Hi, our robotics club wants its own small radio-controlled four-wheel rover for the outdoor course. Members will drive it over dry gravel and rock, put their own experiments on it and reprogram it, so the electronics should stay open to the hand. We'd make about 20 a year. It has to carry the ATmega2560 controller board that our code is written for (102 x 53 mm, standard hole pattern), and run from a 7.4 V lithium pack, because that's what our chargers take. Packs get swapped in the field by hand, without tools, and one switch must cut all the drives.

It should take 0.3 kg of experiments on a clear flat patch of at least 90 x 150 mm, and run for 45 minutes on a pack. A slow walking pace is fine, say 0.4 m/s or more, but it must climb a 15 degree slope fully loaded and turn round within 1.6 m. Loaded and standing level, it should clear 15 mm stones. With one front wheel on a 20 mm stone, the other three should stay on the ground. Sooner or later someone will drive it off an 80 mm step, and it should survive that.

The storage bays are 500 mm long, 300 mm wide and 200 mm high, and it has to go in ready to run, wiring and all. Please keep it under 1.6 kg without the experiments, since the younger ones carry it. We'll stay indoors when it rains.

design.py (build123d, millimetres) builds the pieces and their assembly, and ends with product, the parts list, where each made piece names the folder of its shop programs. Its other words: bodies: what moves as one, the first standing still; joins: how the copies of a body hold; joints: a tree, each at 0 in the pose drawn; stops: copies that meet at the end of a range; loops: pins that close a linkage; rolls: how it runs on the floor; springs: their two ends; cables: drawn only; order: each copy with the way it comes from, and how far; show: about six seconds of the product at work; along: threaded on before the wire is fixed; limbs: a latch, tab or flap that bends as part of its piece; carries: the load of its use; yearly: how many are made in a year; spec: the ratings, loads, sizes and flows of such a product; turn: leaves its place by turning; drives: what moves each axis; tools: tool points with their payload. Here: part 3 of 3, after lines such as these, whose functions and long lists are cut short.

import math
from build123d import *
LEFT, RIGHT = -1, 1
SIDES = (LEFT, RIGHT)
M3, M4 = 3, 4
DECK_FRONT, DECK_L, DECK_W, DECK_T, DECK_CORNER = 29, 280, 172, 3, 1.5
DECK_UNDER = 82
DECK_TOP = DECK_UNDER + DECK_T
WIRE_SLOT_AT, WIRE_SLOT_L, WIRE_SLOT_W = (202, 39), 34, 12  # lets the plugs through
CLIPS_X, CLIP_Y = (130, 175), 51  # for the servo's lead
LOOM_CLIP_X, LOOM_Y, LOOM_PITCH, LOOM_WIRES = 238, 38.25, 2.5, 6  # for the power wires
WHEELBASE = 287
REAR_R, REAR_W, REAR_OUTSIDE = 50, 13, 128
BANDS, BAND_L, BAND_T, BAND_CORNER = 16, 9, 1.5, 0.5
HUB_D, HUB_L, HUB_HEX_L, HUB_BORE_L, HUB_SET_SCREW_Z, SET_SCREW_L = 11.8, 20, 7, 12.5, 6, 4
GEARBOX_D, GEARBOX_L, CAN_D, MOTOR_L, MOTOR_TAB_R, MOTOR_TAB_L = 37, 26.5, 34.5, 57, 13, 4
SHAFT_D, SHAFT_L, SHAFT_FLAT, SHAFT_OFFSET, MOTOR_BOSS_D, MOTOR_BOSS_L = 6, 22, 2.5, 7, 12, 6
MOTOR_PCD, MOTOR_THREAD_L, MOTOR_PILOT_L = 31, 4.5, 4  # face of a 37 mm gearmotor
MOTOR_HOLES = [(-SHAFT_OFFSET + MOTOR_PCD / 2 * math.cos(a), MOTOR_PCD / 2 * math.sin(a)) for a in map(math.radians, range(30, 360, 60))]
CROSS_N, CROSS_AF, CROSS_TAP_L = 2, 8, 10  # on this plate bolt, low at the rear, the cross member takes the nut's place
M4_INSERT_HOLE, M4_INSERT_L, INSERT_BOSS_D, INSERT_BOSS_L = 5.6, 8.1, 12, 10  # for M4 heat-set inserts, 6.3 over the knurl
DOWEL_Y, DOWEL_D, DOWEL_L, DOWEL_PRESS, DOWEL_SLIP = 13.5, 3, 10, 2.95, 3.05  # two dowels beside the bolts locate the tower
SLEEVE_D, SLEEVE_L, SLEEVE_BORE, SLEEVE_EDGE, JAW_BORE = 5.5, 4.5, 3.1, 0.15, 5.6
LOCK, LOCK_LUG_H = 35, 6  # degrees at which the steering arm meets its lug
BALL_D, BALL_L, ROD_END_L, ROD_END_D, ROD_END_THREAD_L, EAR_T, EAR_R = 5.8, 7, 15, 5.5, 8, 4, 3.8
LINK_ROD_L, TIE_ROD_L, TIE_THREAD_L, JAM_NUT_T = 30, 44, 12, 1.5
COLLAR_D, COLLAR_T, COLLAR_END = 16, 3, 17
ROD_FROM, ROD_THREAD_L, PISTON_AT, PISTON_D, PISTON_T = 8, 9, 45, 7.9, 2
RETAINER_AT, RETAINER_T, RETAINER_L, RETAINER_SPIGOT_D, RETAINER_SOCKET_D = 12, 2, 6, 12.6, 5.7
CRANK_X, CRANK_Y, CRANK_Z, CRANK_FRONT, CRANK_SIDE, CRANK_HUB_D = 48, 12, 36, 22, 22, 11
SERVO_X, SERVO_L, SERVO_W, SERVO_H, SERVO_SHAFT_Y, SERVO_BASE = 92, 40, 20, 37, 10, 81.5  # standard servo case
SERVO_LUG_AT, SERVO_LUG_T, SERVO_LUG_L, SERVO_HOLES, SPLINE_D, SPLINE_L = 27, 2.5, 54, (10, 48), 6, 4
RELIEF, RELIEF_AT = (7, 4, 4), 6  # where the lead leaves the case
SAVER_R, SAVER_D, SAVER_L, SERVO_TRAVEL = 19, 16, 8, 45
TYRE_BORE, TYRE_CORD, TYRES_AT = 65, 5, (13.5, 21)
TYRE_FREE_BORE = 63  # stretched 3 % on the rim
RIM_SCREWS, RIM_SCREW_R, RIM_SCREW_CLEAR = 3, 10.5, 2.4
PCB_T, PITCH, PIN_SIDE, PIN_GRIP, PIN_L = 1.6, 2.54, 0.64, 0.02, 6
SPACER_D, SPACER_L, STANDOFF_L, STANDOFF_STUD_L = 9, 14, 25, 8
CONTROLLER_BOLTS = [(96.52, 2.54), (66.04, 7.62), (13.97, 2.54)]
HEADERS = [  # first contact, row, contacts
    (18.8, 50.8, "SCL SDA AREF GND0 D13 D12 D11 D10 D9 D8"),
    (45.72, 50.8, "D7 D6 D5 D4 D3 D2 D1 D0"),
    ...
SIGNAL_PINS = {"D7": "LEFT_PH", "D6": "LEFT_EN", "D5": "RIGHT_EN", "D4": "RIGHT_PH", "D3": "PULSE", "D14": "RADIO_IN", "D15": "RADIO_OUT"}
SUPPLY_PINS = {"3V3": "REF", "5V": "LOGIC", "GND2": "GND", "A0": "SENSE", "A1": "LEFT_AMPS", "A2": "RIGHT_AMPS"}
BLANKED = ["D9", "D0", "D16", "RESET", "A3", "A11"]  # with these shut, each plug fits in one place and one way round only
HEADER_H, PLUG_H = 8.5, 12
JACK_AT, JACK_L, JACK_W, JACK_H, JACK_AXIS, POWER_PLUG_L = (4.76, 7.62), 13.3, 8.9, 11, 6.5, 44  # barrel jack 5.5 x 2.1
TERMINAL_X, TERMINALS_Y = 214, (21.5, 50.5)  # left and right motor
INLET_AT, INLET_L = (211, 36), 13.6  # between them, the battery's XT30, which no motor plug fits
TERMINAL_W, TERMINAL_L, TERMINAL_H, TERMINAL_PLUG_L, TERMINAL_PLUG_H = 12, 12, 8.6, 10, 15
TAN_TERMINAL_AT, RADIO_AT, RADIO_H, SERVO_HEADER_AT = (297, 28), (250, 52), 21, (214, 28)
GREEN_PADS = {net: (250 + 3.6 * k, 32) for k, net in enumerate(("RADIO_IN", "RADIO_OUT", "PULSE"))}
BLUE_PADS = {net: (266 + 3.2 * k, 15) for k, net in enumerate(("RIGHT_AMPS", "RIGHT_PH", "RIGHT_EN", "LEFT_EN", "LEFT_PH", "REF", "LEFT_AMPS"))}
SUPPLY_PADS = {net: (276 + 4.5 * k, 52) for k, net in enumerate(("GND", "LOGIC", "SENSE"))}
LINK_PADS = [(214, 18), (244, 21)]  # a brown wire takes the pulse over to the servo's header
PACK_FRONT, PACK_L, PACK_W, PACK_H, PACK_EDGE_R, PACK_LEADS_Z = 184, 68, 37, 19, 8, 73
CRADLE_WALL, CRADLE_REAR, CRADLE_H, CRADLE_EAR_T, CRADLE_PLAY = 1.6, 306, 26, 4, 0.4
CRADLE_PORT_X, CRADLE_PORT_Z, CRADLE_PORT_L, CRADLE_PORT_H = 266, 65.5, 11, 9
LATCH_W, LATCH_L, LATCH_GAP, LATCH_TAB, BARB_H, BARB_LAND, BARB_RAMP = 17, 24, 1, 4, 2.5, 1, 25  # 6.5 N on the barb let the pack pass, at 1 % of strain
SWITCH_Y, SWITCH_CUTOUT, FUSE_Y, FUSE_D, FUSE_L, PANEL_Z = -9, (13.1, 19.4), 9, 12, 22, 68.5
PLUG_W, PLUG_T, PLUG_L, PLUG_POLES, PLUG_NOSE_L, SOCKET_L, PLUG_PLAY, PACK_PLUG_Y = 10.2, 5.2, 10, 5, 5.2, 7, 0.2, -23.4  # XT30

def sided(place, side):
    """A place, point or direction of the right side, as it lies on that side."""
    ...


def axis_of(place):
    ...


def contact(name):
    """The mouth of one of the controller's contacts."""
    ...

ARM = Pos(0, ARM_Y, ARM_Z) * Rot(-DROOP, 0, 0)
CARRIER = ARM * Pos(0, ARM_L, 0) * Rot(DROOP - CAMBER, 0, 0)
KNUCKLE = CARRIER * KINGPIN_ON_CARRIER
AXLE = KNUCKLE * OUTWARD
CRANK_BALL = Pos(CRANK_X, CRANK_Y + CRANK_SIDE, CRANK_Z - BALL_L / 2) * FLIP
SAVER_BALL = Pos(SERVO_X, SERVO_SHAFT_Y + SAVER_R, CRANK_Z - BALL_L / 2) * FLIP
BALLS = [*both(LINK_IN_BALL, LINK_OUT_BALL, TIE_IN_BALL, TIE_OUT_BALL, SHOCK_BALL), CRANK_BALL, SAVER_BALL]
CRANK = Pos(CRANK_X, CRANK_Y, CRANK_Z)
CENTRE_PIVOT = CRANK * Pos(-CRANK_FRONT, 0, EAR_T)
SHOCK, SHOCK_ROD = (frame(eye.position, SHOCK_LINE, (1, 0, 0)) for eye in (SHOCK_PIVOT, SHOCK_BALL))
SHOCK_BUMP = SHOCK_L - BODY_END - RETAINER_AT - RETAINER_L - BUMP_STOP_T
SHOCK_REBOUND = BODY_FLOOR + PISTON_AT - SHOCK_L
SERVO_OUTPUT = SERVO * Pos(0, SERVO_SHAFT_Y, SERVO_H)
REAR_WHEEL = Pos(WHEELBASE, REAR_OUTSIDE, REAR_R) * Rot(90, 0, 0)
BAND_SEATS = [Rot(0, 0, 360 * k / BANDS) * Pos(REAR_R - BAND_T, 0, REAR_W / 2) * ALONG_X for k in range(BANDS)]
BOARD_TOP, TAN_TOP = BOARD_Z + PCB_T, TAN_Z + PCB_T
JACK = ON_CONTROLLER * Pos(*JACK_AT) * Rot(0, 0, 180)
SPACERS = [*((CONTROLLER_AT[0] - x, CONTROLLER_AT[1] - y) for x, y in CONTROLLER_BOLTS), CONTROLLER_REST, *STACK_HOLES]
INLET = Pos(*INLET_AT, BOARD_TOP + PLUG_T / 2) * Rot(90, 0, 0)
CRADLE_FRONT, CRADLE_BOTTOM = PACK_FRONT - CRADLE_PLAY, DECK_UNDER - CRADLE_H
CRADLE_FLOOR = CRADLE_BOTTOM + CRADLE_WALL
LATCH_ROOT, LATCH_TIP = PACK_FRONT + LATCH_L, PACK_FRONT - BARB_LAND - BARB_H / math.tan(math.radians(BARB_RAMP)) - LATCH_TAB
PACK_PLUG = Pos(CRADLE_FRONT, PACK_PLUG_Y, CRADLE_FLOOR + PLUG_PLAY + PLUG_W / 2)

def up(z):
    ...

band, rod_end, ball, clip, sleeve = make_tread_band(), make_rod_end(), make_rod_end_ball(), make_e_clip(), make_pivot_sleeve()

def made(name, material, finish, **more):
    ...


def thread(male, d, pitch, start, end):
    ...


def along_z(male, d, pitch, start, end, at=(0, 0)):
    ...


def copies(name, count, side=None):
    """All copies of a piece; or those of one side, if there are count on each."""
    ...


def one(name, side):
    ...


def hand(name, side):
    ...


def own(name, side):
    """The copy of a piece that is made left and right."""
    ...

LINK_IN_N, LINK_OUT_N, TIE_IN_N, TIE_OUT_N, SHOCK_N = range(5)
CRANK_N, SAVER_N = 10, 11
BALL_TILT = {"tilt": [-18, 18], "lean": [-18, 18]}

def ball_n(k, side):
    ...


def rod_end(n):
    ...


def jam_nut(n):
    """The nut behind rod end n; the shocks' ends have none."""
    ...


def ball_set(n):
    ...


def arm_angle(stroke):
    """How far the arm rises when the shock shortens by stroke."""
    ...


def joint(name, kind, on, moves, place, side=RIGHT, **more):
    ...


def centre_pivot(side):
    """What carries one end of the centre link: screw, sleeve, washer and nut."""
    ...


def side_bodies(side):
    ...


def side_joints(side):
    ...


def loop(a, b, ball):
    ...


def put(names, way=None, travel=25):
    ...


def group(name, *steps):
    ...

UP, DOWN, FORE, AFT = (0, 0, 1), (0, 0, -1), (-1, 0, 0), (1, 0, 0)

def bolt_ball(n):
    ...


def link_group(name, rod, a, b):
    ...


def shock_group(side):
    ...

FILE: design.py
def steering_group():
    steps = [put("Centre link-1")]
    for side, crank in zip(SIDES, ("Idler-1", "Bellcrank-1")):
        screw, sleeve, washer, nut = centre_pivot(side)
        steps += [put("@" + hand("tie rod", side), FORE), *bolt_ball(ball_n(TIE_IN_N, side)), put(sleeve, UP), put(crank, DOWN), put(screw, DOWN), put(washer, UP), put(nut, UP)]
    return group("steering", *steps)


def corner_steps(side):
    out, king, axle = sided((0, 1, 0), side), sided(axis_of(KNUCKLE), side), sided(axis_of(AXLE), side)
    clips, sleeves = copies("E-clip", 4, side), copies("Pivot sleeve", 3, side)
    link_in, link_out, tie_out, foot = (ball_n(k, side) for k in (LINK_IN_N, LINK_OUT_N, TIE_OUT_N, SHOCK_N))
    inner, outer = copies("Bearing inner ring", 2, side), copies("Bearing outer ring", 2, side)
    return [
        put(own("arm", side), out),
        put(one("Inner pin", side), FORE, 50),
        put(clips[:2], sided(axis_of(ARM), side), 8),
        group(hand("knuckle", side), put(own("knuckle", side)), put(one("Stub axle", side), -axle, 40)),
        group(
            hand("upright", side),
            put(own("carrier", side)),
            put("@" + hand("knuckle", side), axle),
            *(put(name, way) for names, way in zip(zip(sleeves, copies("Kingpin screw", 2, side)), (king, -king)) for name in names),
        ),
        put("@" + hand("upright", side), axle),
        put(one("Outer pin", side), FORE, 35),
        put(clips[2:], sided(axis_of(CARRIER), side), 8),
        link_group(hand("upper link", side), one("Link rod", side), link_in, link_out),
        put("@" + hand("upper link", side), sided((0, 0.6, 0.8), side), 40),
        *bolt_ball(link_in),
        *bolt_ball(link_out),
        *bolt_ball(tie_out),
        shock_group(side),
        put("@" + hand("shock", side), sided(Plane(SHOCK).y_dir, side), 18),
        put(sleeves[2], AFT, 8),
        put(one("Shock screw", side), FORE, 24),
        put(one("Shock washer", side), AFT, 8),
        put(one("Shock nut", side), AFT, 8),
        *bolt_ball(foot),
        group(
            hand("front wheel", side),
            put(one("Front hub", side)),
            *(put(list(rings), axle) for rings in zip(inner, outer)),
            put(one("Front rim", side), axle),
            put(copies("Rim screw", RIM_SCREWS, side), -axle),
            *(put(tyre, way) for tyre, way in zip(copies("Tyre", 2, side), (-axle, axle))),
        ),
        put("@" + hand("front wheel", side), axle, 30),
        *(put(one(name, side), axle) for name in ("Axle collar", "Axle nut", "Wheel disc")),
    ]


def drive_steps(side):
    out, wheel = sided((0, 1, 0), side), sided(REAR_WHEEL, side)
    screws = copies("Plate screw", 4, side)
    del screws[CROSS_N]  # follows with the cross member
    return [
        group(hand("rear wheel", side), put(one("Rear wheel", side)), *(put(band, axis_of(wheel * seat), 5) for band, seat in zip(copies("Tread band", BANDS, side), BAND_SEATS))),
        group(
            hand("drive", side),
            put(own("bracket", side)),
            put(copies("Deck insert", 3, side)[1:], UP),
            put(one("Face plate", side), out),
            put(screws, out),
            put(copies("Plate nut", 3, side), -out),
            put([one("Gearmotor", side), one("Motor shaft", side)], -out, 45),
            put(copies("Motor screw", 4, side), out),
            put(one("Rear hub", side), out),
            put(one("Set screw", side), AFT, 10),
        ),
        put("@" + hand("drive", side), DOWN, 20),
        *(put(copies(name, 3, side)[1:], UP) for name in ("Deck washer", "Deck screw")),
    ]


def rear_wheel_steps(side):
    """The cross member's screw goes in before the wheel covers it."""
    out = sided((0, 1, 0), side)
    return [
        put(copies("Plate screw", 4, side)[CROSS_N], out),
        put("@" + hand("rear wheel", side), out),
        put(one("Wheel washer", side), out),
        put(one("Wheel screw", side), out),
    ]


def wire(d, colour, *points):
    """A wire on the chassis through (x, y, z, direction) points."""
    return {"d": d, "finish": f"{colour} plastic", "through": [["chassis", [x, y, z], list(Vector(way).normalized())] for x, y, z, way in points]}


RED_WIRE, BLACK_WIRE, BLUE_WIRE, GREEN_WIRE, ORANGE_WIRE, BROWN_WIRE = "#8c1a28", "#18181a", "#5a86dc", "#2f8a55", "#e0925a", "#4a2420"
POWER_D, SIGNAL_D = 1.6, 1.3
TO_LEFT, TO_RIGHT = (0, -1, 0), (0, 1, 0)
WIRE_Z = DECK_UNDER - 5


def through_slot(k):
    """Wire k, from its pole on the driver board down through the deck and aft to the cradle's notch."""
    left, right = ((TERMINAL_X - TERMINAL_PLUG_L + 1.5, y, BOARD_TOP + TERMINAL_H / 2, PITCH) for y in TERMINALS_Y)
    x, middle, z, aside = (left, (INLET_AT[0] - SOCKET_L, INLET_AT[1], INLET.position.Z, -PLUG_POLES / 2), right)[k // 2]
    pole, y = middle + (aside if k % 2 else -aside), LOOM_Y + LOOM_PITCH * (k - (LOOM_WIRES - 1) / 2)
    return [
        (x, pole, z, FORE),
        (196 - 2 * (k % 2), (3 * pole + y) / 4, z - 8, (0, (y - pole) / 20, -1)),
        (WIRE_SLOT_AT[0], y, DECK_UNDER + 1.5, (0.7, 0, -1)),
        (218, y, WIRE_Z, AFT),
        (252 + k, y, WIRE_Z, AFT),
    ]


def battery_wires():
    x, y, z = PACK_PLUG.position
    plus, minus, tab, fuse = z - PLUG_POLES / 2, z + PLUG_POLES / 2, CRADLE_REAR - 17, CRADLE_REAR - FUSE_L
    low, high, turn = CRADLE_PORT_Z - 1.5, CRADLE_PORT_Z + 1.5, CRADLE_PORT_X - 8
    return [
        *(wire(POWER_D, colour, (PACK_FRONT, at, PACK_LEADS_Z, FORE), (x - SOCKET_L - 9, (at + y) / 2, (PACK_LEADS_Z + pole) / 2, TO_LEFT), (x - SOCKET_L, y, pole, AFT)) for colour, at, pole in ((RED_WIRE, -3, plus), (BLACK_WIRE, 0, minus))),
        wire(POWER_D, RED_WIRE, (x + PLUG_L, y, plus, AFT), (214, y, low, AFT), (turn, y, low, AFT), (CRADLE_PORT_X + 2, -14, low, (0.4, 1, 0)), (fuse, FUSE_Y, PANEL_Z - 2, AFT)),
        wire(POWER_D, RED_WIRE, (fuse + 4, FUSE_Y - 4.4, PANEL_Z - 1, (0, -1, -0.2)), (tab + 1, SWITCH_Y + 2.3, PANEL_Z - 3.5, TO_LEFT)),
        wire(POWER_D, RED_WIRE, *through_slot(3), (275, 20, WIRE_Z, TO_LEFT), (275, 4, WIRE_Z - 1, TO_LEFT), (tab, SWITCH_Y, PANEL_Z + 3.5, AFT)),
        wire(POWER_D, BLACK_WIRE, *through_slot(2), (271, 20, WIRE_Z, TO_LEFT), (CRADLE_PORT_X + 2, -14, high, (-0.3, -1, -0.1)), (turn, y, high, FORE), (214, y, high, FORE), (x + PLUG_L, y, minus, FORE)),
    ]


def motor_wires():
    tab_y, top = DECK_W / 2 + MOTOR_PILOT_L - MOTOR_L - MOTOR_TAB_L + 1, REAR_R + 1.5
    front, rear = (WHEELBASE - SHAFT_OFFSET + s * MOTOR_TAB_R for s in SIDES)
    return [
        wire(POWER_D, BLACK_WIRE, *through_slot(0), (264, 20, WIRE_Z, TO_LEFT), (264, -18, WIRE_Z, TO_LEFT), (front, -26, 68, DOWN), (front, -tab_y, top, DOWN)),
        wire(POWER_D, RED_WIRE, *through_slot(1), (267, 20, WIRE_Z, TO_LEFT), (274, -18, WIRE_Z, (0.4, -1, 0)), (282, -26, 68, (0.5, 0, -1)), (rear, -tab_y, top, DOWN)),
        wire(POWER_D, BLACK_WIRE, *through_slot(4), (267, 33, WIRE_Z - 4, (0, -1, -0.6)), (front, tab_y, top, DOWN)),
        wire(POWER_D, RED_WIRE, *through_slot(5), (282, 33, WIRE_Z - 4, (0.5, -1, -0.6)), (rear, tab_y, top, DOWN)),
    ]


def servo_lead():
    x, y = SERVO_HEADER_AT
    return [
        wire(
            SIGNAL_D,
            colour,
            (SERVO_X - 1.5 * k, SERVO_L / 2 + RELIEF[1], SERVO_BASE - RELIEF_AT, TO_RIGHT),
            (SERVO_X - 1.5 * k, SERVO_L / 2 + 10, SERVO_BASE - RELIEF_AT, TO_RIGHT),
            (CLIPS_X[0] - 8, CLIP_Y + 1.5 * k, DECK_UNDER - 2.6, AFT),
            (CLIPS_X[1] + 16, CLIP_Y + 1.5 * k, DECK_UNDER - 2.6, AFT),
            (WIRE_SLOT_AT[0], CLIP_Y + 1.5 * k, DECK_TOP + 1, UP),
            (198, CLIP_Y + 7 + 1.5 * k, BOARD_TOP + 6, UP),
            (201, CLIP_Y - 4 + 1.5 * k, TAN_TOP + 12, (0.3, -0.6, 1)),
            (x - 5, y + 6 + PITCH * k, TAN_TOP + 21, (1, -1, 0)),
            (x, y + PITCH * k, TAN_TOP + PITCH + PLUG_H, DOWN),
        )
        for k, colour in zip((-1, 0, 1), (BROWN_WIRE, RED_WIRE, ORANGE_WIRE))
    ]


def jumpers():
    top = BOARD_TOP + HEADER_H + PLUG_H
    pins = {net: (*(contact(name) * up(PLUG_H)).position, DOWN) for name, net in {**SIGNAL_PINS, **SUPPLY_PINS}.items()}
    curl = [(240, 8, TAN_TOP + 8, (-0.4, -1, -0.4)), (236, -1, 120, DOWN), (241, -2, 112, AFT), (246, -3, 120, UP), (241, -10, 130, (-0.4, -1, 0))]
    wires = []
    for k, (net, (x, y)) in enumerate(GREEN_PADS.items()):
        fall = [(x - 6, -8, TAN_TOP + 4, (-0.2, -1, -0.6)), (pins[net][0] + 2, -26, top + 1, TO_LEFT)] if k else curl
        wires.append(wire(SIGNAL_D, GREEN_WIRE, (x, y, TAN_TOP, UP), (x - 1, y - 12, TAN_TOP + 18 - 2 * k, TO_LEFT), *fall, (pins[net][0], -47, top + 8, TO_LEFT), pins[net]))
    for k, (net, (x, y)) in enumerate(BLUE_PADS.items()):
        over = [(pins[net][0] + 1.5 * k, -42, top + 11, (-0.4, -1, -0.1))] if net in SIGNAL_PINS.values() else []
        wires.append(wire(SIGNAL_D, BLUE_WIRE, (x, y, TAN_TOP, UP), (x - 1, y - 8, TAN_TOP + (8 if over else 5.5), TO_LEFT), *over, pins[net]))
    for k, ((net, (x, y)), colour) in enumerate(zip(SUPPLY_PADS.items(), (BROWN_WIRE, ORANGE_WIRE, RED_WIRE))):
        bow = 290 + 6 * k
        wires.append(wire(SIGNAL_D, colour, (x, y, TAN_TOP, UP), (x + 1, y - 12, TAN_TOP + 17 + k, (0.3, -1, 0)), (bow, 6, TAN_TOP + 7, (0.3, -1, -0.4)), (bow - 8, -10 - 2 * k, TAN_TOP + 1, FORE), (pins[net][0] + 7, -10 - 2 * k, top + 7, FORE), pins[net]))
    (x0, y0), (x1, y1) = LINK_PADS
    link = wire(SIGNAL_D, BROWN_WIRE, (x0, y0, TAN_TOP, UP), (x0 + 9, y1, TAN_TOP + 5, AFT), (x1 - 5, y1, TAN_TOP + 4, AFT), (x1, y1, TAN_TOP, DOWN))
    return [*wires, link]


def antenna():
    """A quarter wave of wire, with a sleeve over its free end."""
    x, y = RADIO_AT
    end = (181, 68, BOARD_TOP + 8, (-0.3, 0, 1))
    return [
        wire(0.9, BROWN_WIRE, (x, y, TAN_TOP + RADIO_H, UP), (x - 10, y, TAN_TOP + RADIO_H + 5, FORE), (212, 68, TAN_TOP + 9, (-1, 0.5, -1)), (197, 68, BOARD_TOP + 14, (-0.2, 0, -1)), (189, 68, BOARD_TOP, FORE), end),
        wire(2, BLUE_WIRE, end, (178, 68, TAN_TOP + 3, UP)),
    ]


def black_lead():
    start, end = TAN_TERMINAL_AT[0] + TERMINAL_PLUG_L - 1.5, JACK.position.X + JACK_L / 2 + POWER_PLUG_L
    return [wire(3, BLACK_WIRE, (start, TAN_TERMINAL_AT[1], TAN_TOP + TERMINAL_H / 2, AFT), (358, 14, 150, (1, -0.3, 0.1)), (390, -2, 132, (0, -0.2, -1)), (end, JACK.position.Y, BOARD_TOP + JACK_AXIS, FORE))]


CONTROLLER_PARTS = ["Controller-1", "Controller long header-1", *copies("Controller header", 5), "Controller chip-1", "Controller jack-1", "Controller USB socket-1", "Controller button-1", *copies("Controller capacitor", 2)]
HEADER_OF = {name: header for header, (_, _, names) in zip(CONTROLLER_PARTS[1:], HEADERS) for name in names.split()}
SHOCK_PARTS = ["Shock body", "Shock cap", "Shock collar", "Shock shaft", "Piston", "Bump stop"]
OIL_SHOCK = "1:10 oil shock 72 mm, 15 mm stroke to a 3 mm bump stop, 3 mm shaft, filled, with renewable soft silicone seals, 0.4 N drag"
GEARMOTOR = "geared DC motor 37 mm 6 V 56:1, 107 rpm, 0.9 N m and 3 A at stall"
STEERING_SERVO = "standard servo 40 x 20 x 37, 5 V 1 A, 0.4 N m"
ROD_END = "M3 nylon rod end with 5.8 mm hollow ball"
CONTROLLER = "ATmega2560 controller board 102 x 53, Mega 2560 pattern without end header, 7 to 12 V, 0.1 A"
BLACK, WHITE, BLUE = "#141418 plastic", "#ecebf0 plastic", "#1f3f9a plastic"
ANODISED = "#141418 anodised"

product = {
    "name": "Four-wheel rover",
    "yearly": 20,
    "pieces": {
        **made("Deck", "acrylic", "#0c2016 plastic"),
        **made("Left bracket", "PETG", WHITE),
        **made("Right bracket", "PETG", WHITE),
        **made("Face plate", "acrylic", "#151212 plastic"),
        **made("Cross member", "aluminium", "aluminium", threads=[along_z(False, M3, 0.5, 0, CROSS_TAP_L), along_z(False, M3, 0.5, DECK_W, DECK_W - CROSS_TAP_L)]),
        **made("Rear wheel", "PA12", BLACK),
        **made("Tread band", "rubber", "#27a37f rubber"),
        **made("Adapter", "PA12", BLACK),
        **made("Bulkhead", "PA12", BLACK),
        **made("Shock tower", "PA12", BLACK),
        **{name: piece for side in SIDES for part in ("arm", "carrier", "knuckle") for name, piece in made(hand(part, side).capitalize(), "PA12", BLACK).items()},
        **made("Inner pin", "stainless steel 420", "stainless steel"),
        **made("Outer pin", "stainless steel 420", "stainless steel"),
        **made("Pivot sleeve", "brass C360", "brass"),
        **made("Tie rod", "stainless steel 304", "stainless steel"),
        **made("Spring", "spring steel", "blackened steel"),
        **{name: piece for part in ("Bellcrank", "Idler", "Centre link") for name, piece in made(part, "PA12", BLACK).items()},
        **made("Bellcrank post", "brass C360", "brass"),
        **made("Stub axle", "stainless steel 303", "stainless steel"),
        **made("Axle collar", "brass C360", "brass"),
        **made("Front hub", "acetal (POM)", BLACK),
        **made("Front rim", "PA12", WHITE),
        **made("Wheel disc", "acrylic", WHITE),
        **made("Driver board", "FR4", BLUE),
        **made("Radio board", "FR4", "#dca070 plastic"),
        **made("Battery cradle", "PETG", BLACK),
        **made("Battery pad", "foam", "black foam"),
        "Gearmotor": {"bought": GEARMOTOR, "material": "steel", "finish": "zinc steel", "grams": 174, "threads": [along_z(False, M3, 0.5, 0, -MOTOR_THREAD_L, at) for at in MOTOR_HOLES]},
        "Motor shaft": {"bought": GEARMOTOR, "material": "steel", "finish": "steel", "grams": 6},
        "Rear hub": {"bought": "hexagon coupling 12 mm x 20 for a 6 mm shaft, tapped M4", "material": "aluminium", "finish": ANODISED, "grams": 4.8, "threads": [along_z(False, M4, 0.7, HUB_L, HUB_BORE_L), thread(False, M4, 0.7, (HUB_D / 2, 0, HUB_SET_SCREW_Z), (SHAFT_D / 2, 0, HUB_SET_SCREW_Z))]},
        "Shock body": {"bought": OIL_SHOCK, "material": "aluminium", "finish": ANODISED, "grams": 5.5},
        "Shock cap": {"bought": OIL_SHOCK, "material": "aluminium", "finish": ANODISED, "grams": 2.2},
        "Shock collar": {"bought": OIL_SHOCK, "material": "aluminium", "finish": ANODISED, "grams": 0.7},
        "Shock shaft": {"bought": OIL_SHOCK, "material": "steel", "finish": "steel", "grams": 2.2, "threads": [along_z(True, M3, 0.5, ROD_FROM, ROD_FROM + ROD_THREAD_L)]},
        "Piston": {"bought": OIL_SHOCK, "material": "acetal (POM)", "finish": WHITE, "grams": 0.1},
        "Bump stop": {"bought": OIL_SHOCK, "material": "rubber", "finish": "black rubber", "grams": 0.1},
        "Spring retainer": {"bought": "spring cup 16 mm for a 1:10 shock", "material": "PA6", "finish": BLACK, "grams": 0.9},
        "Servo": {"bought": STEERING_SERVO, "material": "ABS", "finish": BLACK, "grams": 38},
        "Servo output": {"bought": STEERING_SERVO, "material": "brass", "finish": "brass", "grams": 2, "threads": [along_z(False, M3, 0.5, SPLINE_L, -2)]},
        "Servo saver": {"bought": "servo saver with 19 mm arm, 25-tooth spline", "material": "PA6", "finish": BLACK, "grams": 4},
        "Rod end": {"bought": ROD_END, "material": "PA6", "finish": BLACK, "grams": 0.4, "threads": [thread(False, M3, 0.5, (ROD_END_L, 0, 0), (ROD_END_L - ROD_END_THREAD_L - 0.5, 0, 0))]},

        "Rod end ball": {"bought": ROD_END, "material": "brass", "finish": "brass", "grams": 0.6},
        "Controller": {"bought": CONTROLLER, "material": "FR4", "finish": BLUE, "grams": 20},
        "Controller long header": {"bought": CONTROLLER, "material": "PBT-GF30", "finish": BLACK, "grams": 1.1},
        "Controller header": {"bought": CONTROLLER, "material": "PBT-GF30", "finish": BLACK, "grams": 0.9},
        "Controller chip": {"bought": CONTROLLER, "material": "epoxy", "finish": BLACK, "grams": 0.6},
        "Controller jack": {"bought": CONTROLLER, "material": "PBT-GF30", "finish": BLACK, "grams": 1.5},
        "Controller USB socket": {"bought": CONTROLLER, "material": "steel", "finish": "steel", "grams": 0.4},
        "Controller button": {"bought": CONTROLLER, "material": "PA6", "finish": "#c87a6a plastic", "grams": 0.3},
        "Controller capacitor": {"bought": CONTROLLER, "material": "aluminium", "finish": "aluminium", "grams": 0.3},
        "Controller screw": {"bought": "pan head screw M3 x 8 with a small head, 5 mm", "material": "steel", "finish": "zinc steel", "grams": 0.6, "threads": [along_z(True, M3, 0.5, 0, -8)]},
        "Blanking pin": {"bought": "keying pin for 2.54 mm sockets", "material": "PA6", "finish": BLACK, "grams": 0.01},
        "Signal plug": {"bought": "keyed jumper plug 1 x 11 with 7 pins, 2.54 mm, 3 A", "material": "PA6", "finish": BLACK, "grams": 1.3},
        "Supply plug": {"bought": "keyed jumper plug 1 x 9 with 6 pins, 2.54 mm, 3 A", "material": "PA6", "finish": BLACK, "grams": 1.1},
        "Inlet plug": {"bought": "keyed plug XT30PW for boards, 15 A", "material": "PA6", "finish": BLACK, "grams": 1.3},
        "Inlet socket": {"bought": "keyed socket XT30, 15 A", "material": "PA6", "finish": BLACK, "grams": 1},
        "Battery plug": {"bought": "keyed plug XT30, 15 A", "material": "PA6", "finish": "#e0b020 plastic", "grams": 1},
        "Battery socket": {"bought": "keyed socket XT30, 15 A, on the pack's two leads", "material": "PA6", "finish": "#e0b020 plastic", "grams": 1},
        "Loom clip": {"bought": "self-adhesive flat cable clip 12 x 20", "material": "PA6", "finish": BLACK, "grams": 0.5},
        "Cable clip": {"bought": "self-adhesive cable clip 12 x 14", "material": "PA6", "finish": BLACK, "grams": 0.3},
        "Power plug": {"bought": "barrel plug 5.5 x 2.1, 3 A, moulded on its lead", "material": "PVC", "finish": BLACK, "grams": 5},
        "Stack socket": {"bought": "elevated socket strip 2 x 20, 2.54 mm, 3 A a pin", "material": "PBT-GF30", "finish": BLACK, "grams": 9},
        "Stack header": {"bought": "pin header 2 x 20, 2.54 mm, 3 A a pin", "material": "PBT-GF30", "finish": BLACK, "grams": 2.5},
        "Terminal socket": {"bought": "keyed terminal header 2-pole, 5.08 mm, 12 A", "material": "PA6", "finish": BLUE, "grams": 1},
        "Terminal plug": {"bought": "keyed screw terminal plug 2-pole, 5.08 mm, 12 A", "material": "PA6", "finish": BLUE, "grams": 3},
        "Bridge module": {"bought": "DRV8874 motor driver module 15.2 x 17.8, 4.5 to 37 V, 6 A peak, with current limit and current output", "material": "FR4", "finish": "#1d5a34 plastic", "grams": 1.7},
        "Radio": {"bought": "433 MHz serial radio module, 5 V 0.1 A", "material": "FR4", "finish": "#1b3550 plastic", "grams": 2},
        "Servo header": {"bought": "pin header 1 x 3, 2.54 mm, 3 A", "material": "PBT-GF30", "finish": BLACK, "grams": 0.2},
        "Servo plug": {"bought": "servo plug 3-pole, 3 A", "material": "PA6", "finish": BLACK, "grams": 0.5},  # not keyed: plus is its middle pin
        "Spacer": {"bought": "round nylon spacer 9 x 14, tapped M3", "material": "PA6", "finish": WHITE, "grams": 0.9, "threads": [along_z(False, M3, 0.5, 0, SPACER_L)]},
        "Standoff": {"bought": "nylon hexagon standoff M3 x 25, male and female", "material": "PA6", "finish": "#2a2a2e plastic", "grams": 0.6, "threads": [along_z(True, M3, 0.5, 0, -STANDOFF_STUD_L), along_z(False, M3, 0.5, STANDOFF_L, STANDOFF_L - 9)]},
        "Battery": {"bought": "lithium-ion pack 2S 18650, 7.4 V 3200 mAh 10 A, with protection and thermistor", "material": "PVC", "finish": "#20366a plastic", "grams": 98},
        "Main switch": {"bought": "SWITCH rocker"},
        "Fuse holder": {"bought": "panel fuse holder 5 x 20 with 8 A fuse", "material": "PA6", "finish": BLACK, "grams": 5, "threads": [along_z(True, FUSE_D, 1, 0, -8)]},
        "Fuse nut": {"bought": "nylon panel nut M12 x 1", "material": "PA6", "finish": BLACK, "grams": 0.4, "threads": [along_z(False, FUSE_D, 1, 0, 3)]},
        "Tyre": {"bought": f"ORING {TYRE_FREE_BORE}x{TYRE_CORD}"},
        "Bearing inner ring": {"bought": "BEARING 685"},
        "Bearing outer ring": {"bought": "BEARING 685"},
        "Link rod": {"bought": f"ROD M3x{LINK_ROD_L}"},
        "E-clip": {"bought": "DIN6799 2.3"},
        "Tower dowel": {"bought": f"ISO2338 {DOWEL_D}x{DOWEL_L}"},
        "Deck insert": {"bought": "knurled heat-set insert M4 x 8.1 for a 5.6 mm hole", "material": "brass", "finish": "brass", "grams": 1, "threads": [along_z(False, M4, 0.7, 0, -M4_INSERT_L)]},
        "Bulkhead insert": {"bought": "INSERT M3x4"},
        # Machine screws that have no locknut are bought with a nylon locking patch, which their names leave out
        "Deck screw": {"bought": "ISO7045 M4x12"},
        "Plate screw": {"bought": "ISO7045 M3x20"},
        **{name: {"bought": "ISO7045 M3x10"} for name in ("Saver screw", "Spacer screw")},
        "Stack screw": {"bought": "ISO7045 M3x8"},
        "Pivot screw": {"bought": "ISO7380 M3x16", "finish": "brass"},  # steel, plated with yellow zinc
        "Tower screw": {"bought": "ISO7380 M3x16", "finish": "blackened steel"},
        **{name: {"bought": "ISO7380 M3x14", "finish": "blackened steel"} for name in ("Motor screw", "Centre link screw")},
        "Shock screw": {"bought": "ISO7380 M3x22"},
        "Cradle screw": {"bought": "ISO7380 M3x12"},
        "Wheel screw": {"bought": "ISO7380 M4x12", "finish": "blackened steel"},
        "Wheel washer": {"bought": "ISO7089 M4", "finish": "blackened steel"},
        "Bulkhead screw": {"bought": "ISO10642 M3x8"},
        "Bellcrank screw": {"bought": "ISO10642 M3x25"},
        "Set screw": {"bought": f"ISO4026 M4x{SET_SCREW_L}"},
        **{name: {"bought": "TAPPING 2.9x13"} for name in ("Kingpin screw", "Servo screw")},
        "Rim screw": {"bought": "TAPPING 2.2x13"},
        **{name: {"bought": "ISO10511 M3"} for name in ("Plate nut", "Shock nut", "Bellcrank nut", "Cradle nut")},
        **{name: {"bought": "ISO10511 M3", "finish": "blackened steel"} for name in ("Tower nut", "Pivot nut", "Centre link nut")},
        "Axle nut": {"bought": "ISO10511 M4"},
        "Jam nut": {"bought": "ISO4035 M3"},
        **{name: {"bought": "ISO7089 M3"} for name in ("Shock washer", "Bellcrank washer", "Centre link washer")},
        "Deck washer": {"bought": "ISO7089 M4"},
    },
    "bodies": {
        "chassis": ["Deck-1"],
        "servo arm": ["Servo output-1", "Servo saver-1", "Saver screw-1", *ball_set(SAVER_N)],
        "steering link": ["Link rod-3", *(name(n) for n in (CRANK_N, SAVER_N) for name in (rod_end, jam_nut))],
        "bellcrank": ["Bellcrank-1", *ball_set(CRANK_N), *centre_pivot(RIGHT)],
        "idler": ["Idler-1", *centre_pivot(LEFT)],
        "centre link": ["Centre link-1", *(name for side in SIDES for name in ball_set(ball_n(TIE_IN_N, side)))],
        **side_bodies(LEFT),
        **side_bodies(RIGHT),
    },
    "joins": [
        *([band, one("Rear wheel", side), "glue"] for side in SIDES for band in copies("Tread band", BANDS, side)),
        *([one("Wheel disc", side), one("Front rim", side), "glue"] for side in SIDES),
        *([tyre, one("Front rim", side), "press"] for side in SIDES for tyre in copies("Tyre", 2, side)),  # stretched into its groove
        *([dowel, "Bulkhead-1", "press"] for dowel in copies("Tower dowel", 2)),
        # The knurled inserts are melted in, not pressed cold
        *([insert, part, "press"] for side in SIDES for insert, part in zip(copies("Deck insert", 3, side), ("Adapter-1", own("bracket", side), own("bracket", side)))),
        *([insert, "Bulkhead-1", "press"] for insert in copies("Bulkhead insert", 4)),
        *([name, "Driver board-1", "solder"] for name in ("Stack socket-1", "Inlet plug-1", *copies("Terminal socket", 2), *copies("Bridge module", 2))),
        *([name, "Radio board-1", "solder"] for name in ("Stack header-1", "Terminal socket-3", "Radio-1", "Servo header-1")),
        *([name, "Controller-1", "solder"] for name in CONTROLLER_PARTS[1:]),
        # Plugs hold by their spring contacts and pull off by hand
        ["Stack header-1", "Stack socket-1", "press"],
        *([plug, socket, "press"] for plug, socket in zip(copies("Terminal plug", 3), copies("Terminal socket", 3))),
        ["Servo plug-1", "Servo header-1", "press"],
        *([plug, header, "press"] for plug, pins in (("Signal plug-1", SIGNAL_PINS), ("Supply plug-1", SUPPLY_PINS)) for header in sorted({HEADER_OF[name] for name in pins})),
        *([pin, HEADER_OF[name], "press"] for pin, name in zip(copies("Blanking pin", len(BLANKED)), BLANKED)),
        ["Inlet socket-1", "Inlet plug-1", "press"],
        ["Battery socket-1", "Battery plug-1", "press"],
        ["Power plug-1", "Controller jack-1", "press"],
        ["Battery plug-1", "Battery cradle-1", "glue"],
        *([clip, "Deck-1", "glue"] for clip in (*copies("Cable clip", 2), "Loom clip-1")),
        ["Main switch-1", "Battery cradle-1", "snap"],
        ["Battery pad-1", "Battery cradle-1", "glue"],
        ["Battery-1", "Battery cradle-1", "snap"],
    ],
    "joints": [
        joint("steering", "hinge", "chassis", "servo arm", SERVO_OUTPUT, range=[-SERVO_TRAVEL, SERVO_TRAVEL]),
        joint("bellcrank", "hinge", "chassis", "bellcrank", CRANK, range=[-39, 39]),
        joint("idler", "hinge", "chassis", "idler", CRANK * Pos(0, -2 * CRANK_Y), range=[-39, 39]),
        joint("centre link", "hinge", "bellcrank", "centre link", CENTRE_PIVOT * up(SLEEVE_L / 2), range=[-39, 39]),
        joint("steering link", "ball", "servo arm", "steering link", SAVER_BALL, range={**BALL_TILT, "turn": [-47, 47]}),
        *side_joints(LEFT),
        *side_joints(RIGHT),
    ],
    "loops": [
        loop("steering link", "bellcrank", CRANK_BALL),
        {"between": ["centre link", "idler"], "at": list(sided((CENTRE_PIVOT * up(SLEEVE_L / 2)).position, LEFT)), "axis": list(UP)},
        *(loop(hand(a, side), hand(b, side), BALLS[ball_n(k, side)]) for side in SIDES for a, b, k in (("upper link", "carrier", LINK_OUT_N), ("tie rod", "knuckle", TIE_OUT_N), ("shock shaft", "arm", SHOCK_N))),
    ],
    "stops": [
        {"joint": hand("arm", side), "at": arm_angle(stroke), "between": [one(a, side), one("Shock body", side)]}
        for side in SIDES
        for stroke, a in ((-SHOCK_REBOUND, "Piston"), (SHOCK_BUMP, "Bump stop"))
    ]
    + [{"joint": hand("kingpin", side), "at": -side * LOCK, "between": [own("knuckle", side), own("carrier", side)]} for side in SIDES],
    "limbs": [
        {"name": "battery latch", "of": "Battery cradle-1", "box": [[LATCH_TIP - 1, -LATCH_W / 2 - LATCH_GAP / 2, CRADLE_BOTTOM - 1], [LATCH_ROOT, LATCH_W / 2 + LATCH_GAP / 2, CRADLE_FLOOR + BARB_H + 1]], "at": [LATCH_ROOT, 0, CRADLE_BOTTOM + CRADLE_WALL / 2], "axis": list(TO_LEFT), "range": [0, 7]},
    ],
    "springs": [
        {"copy": one("Spring", side), "from": [hand("shock shaft", side), list(sided((SHOCK_ROD * up(RETAINER_AT + RETAINER_T)).position, side))], "to": [hand("shock", side), list(sided((SHOCK * up(-COLLAR_END)).position, side))]}
        for side in SIDES
    ],
    "drives": [
        *({"joint": hand("rear wheel", side), "by": [one("Gearmotor", side), one("Motor shaft", side)], "rated": 0.22, "peak": 0.9, "speed": 640} for side in SIDES),
        {"joint": "steering", "by": ["Servo-1", "Servo output-1"], "rated": 0.15, "peak": 0.4, "speed": 300},
    ],
    "rolls": {
        "along": list(FORE),
        "wheels": [*([hand("front wheel", side), copies("Tyre", 2, side)[1]] for side in SIDES), *([hand("rear wheel", side), *copies("Tread band", BANDS, side)] for side in SIDES)],
    },  # the rear spokes give 0.3 mm under the weight and are taken as rigid
    "tools": [{"on": "Deck-1", "at": [WHEELBASE / 2, 0, DECK_TOP], "payload_kg": 0.3}],
    "carries": [{"on": ["Deck-1"], "newtons": 3}],
    # Battery rail: 2S pack, 7.4 V, 10 A, through the 8 A fuse and the main switch (the stop: it cuts every drive) to the driver board's XT30
    #   and its MOSFET against reversed poles. At most 7.6 A; that takes a pack which rests at 6.6 V down to 5.4 V, and the bridges work from 4.5 V.
    #   Left and right motor, 3 A at stall: one DRV8874 module each, with its own dead time, pulsed to 6 V and limited to 3 A, by a pair of 0.5 mm2 wires.
    #   A 1.1 A resettable fuse in each pair cuts a stalled motor off within seconds; its rated torque takes 0.73 A.
    # Servo rail: step-down converter on the radio board, 5 V, 2 A, from 5.2 V up. Servo, 1 A at stall: its own three-wire lead.
    # Controller rail: step-up converter on the radio board, 9 V, 0.5 A, from 2 V up. Controller with the radio, 0.2 A: the black lead to its jack.
    # Logic rail: the controller's regulator, 5 V, 0.8 A, by the orange jumper, and its ground by the brown one. Radio, 0.1 A.
    # SIGNAL_PINS and SUPPLY_PINS list each jumper's contact. Green: the radio on serial port 3, and the servo's pulse. Red: the battery divider.
    #   Blue, through the stack header: speed and direction of each bridge, its current (1.1 V an ampere), and the 3.3 V that wakes it and sets its limit.
    # The firmware, which is no part of this design, has to hold the motors to 6 V mean, and stop them after 1 s over 1.5 A,
    #   after 0.5 s without a command, or when the pack rests at 6.6 V.
    # The pack is unplugged and charged through its socket. The black lead has two cores and is drawn as one
    "cables": [*battery_wires(), *motor_wires(), *servo_lead(), *jumpers(), *antenna(), *black_lead()],
    "order": [
        group("bulkhead", put("Bulkhead-1"), put(copies("Bulkhead insert", 4), DOWN), put(copies("Tower dowel", 2), FORE), put("Shock tower-1", FORE), put(copies("Tower screw", 2), FORE), put(copies("Tower nut", 2), AFT)),
        link_group("steering link", "Link rod-3", CRANK_N, SAVER_N),
        *(link_group(hand("tie rod", side), one("Tie rod", side), ball_n(TIE_IN_N, side), ball_n(TIE_OUT_N, side)) for side in SIDES),
        steering_group(),
        put("Adapter-1"),
        put([copies("Deck insert", 3, side)[0] for side in SIDES], UP),
        put("@steering", FORE, 80),
        put("@bulkhead", UP),
        put(copies("Bulkhead screw", 4), DOWN),
        put(copies("Bellcrank post", 2), UP),
        put(copies("Bellcrank screw", 2), DOWN, 30),
        put(copies("Bellcrank washer", 2), UP),
        put(copies("Bellcrank nut", 2), UP),
        {"put": ["Servo-1", "Servo output-1"], "path": [[0, 0, -4], [40, 0, 0]]},
        put(copies("Servo screw", 4), DOWN),
        group("saver", put("Servo saver-1"), put("@steering link", DOWN), *bolt_ball(SAVER_N)),
        put("@saver", DOWN),
        put("Saver screw-1", DOWN),
        *bolt_ball(CRANK_N),
        *corner_steps(LEFT),
        *corner_steps(RIGHT),
        put("Deck-1", UP),
        *(put([copies(name, 3, side)[0] for side in SIDES], UP) for name in ("Deck washer", "Deck screw")),
        put([*copies("Cable clip", 2), "Loom clip-1"], DOWN),
        put(copies("Spacer", len(SPACERS)), UP),
        put(copies("Spacer screw", len(SPACERS)), DOWN),
        group("cradle", put("Battery cradle-1"), put("Battery pad-1", FORE), put(["Main switch-1", "Fuse holder-1"], AFT, 30), put("Fuse nut-1", FORE, 22), put("Battery plug-1", FORE)),
        put("@cradle", DOWN, 30),
        put(copies("Cradle screw", 4), UP),
        put(copies("Cradle nut", 4), DOWN),
        *drive_steps(LEFT),
        *drive_steps(RIGHT),
        put("Cross member-1", AFT),
        *rear_wheel_steps(LEFT),
        *rear_wheel_steps(RIGHT),
        put(CONTROLLER_PARTS, UP),
        put(copies("Controller screw", len(CONTROLLER_BOLTS)), UP),
        put(copies("Blanking pin", len(BLANKED)), UP),
        group("driver", put("Driver board-1"), put(["Stack socket-1", "Inlet plug-1", *copies("Terminal socket", 2), *copies("Bridge module", 2)], UP)),
        put("@driver", UP),
        put(copies("Standoff", 4), UP),
        put(["Inlet socket-1", *copies("Terminal plug", 2)], FORE),
        group("radio", put("Radio board-1"), put("Stack header-1", DOWN), put(["Terminal socket-3", "Radio-1", "Servo header-1"], UP)),
        put("@radio", UP),
        put(copies("Stack screw", 4), UP),
        put(["Servo plug-1", "Signal plug-1", "Supply plug-1"], UP),
        put(["Terminal plug-3", "Power plug-1"], AFT),
        {"put": ["Battery-1"], "path": [[-PACK_L - 12, 0, 0], [0, 0, -CRADLE_H]]},
        put("Battery socket-1", FORE, 10),
    ],
    "show": [
        {"move": {"roll": 300}, "seconds": 1.5},
        {"move": {"steering": SERVO_TRAVEL, "left arm": 1, "right arm": 1, "roll": 380}, "seconds": 0.8},
        {"move": {"steering": -SERVO_TRAVEL, "left arm": 1, "right arm": 1, "roll": 520}, "seconds": 1.2},
        {"move": {"steering": 0, "left arm": 14.5, "right arm": 0.5, "roll": 600}, "seconds": 0.7},
        {"move": {"left arm": 0, "right arm": 14.5, "roll": 680}, "seconds": 0.6},
        {"move": {"right arm": 0, "roll": 760}, "seconds": 0.6},
        {"move": {"roll": 560}, "seconds": 1},
    ],
    "spec": {
        "grams": 1225,
        "volts": 7.4,
        "run_hours": 0.75,
        "work": [{"drive": "steering", "by": "motor", "out": hand("kingpin", side), "travel": 55, "newtons": 60, "rated": 400} for side in SIDES],
    },
}
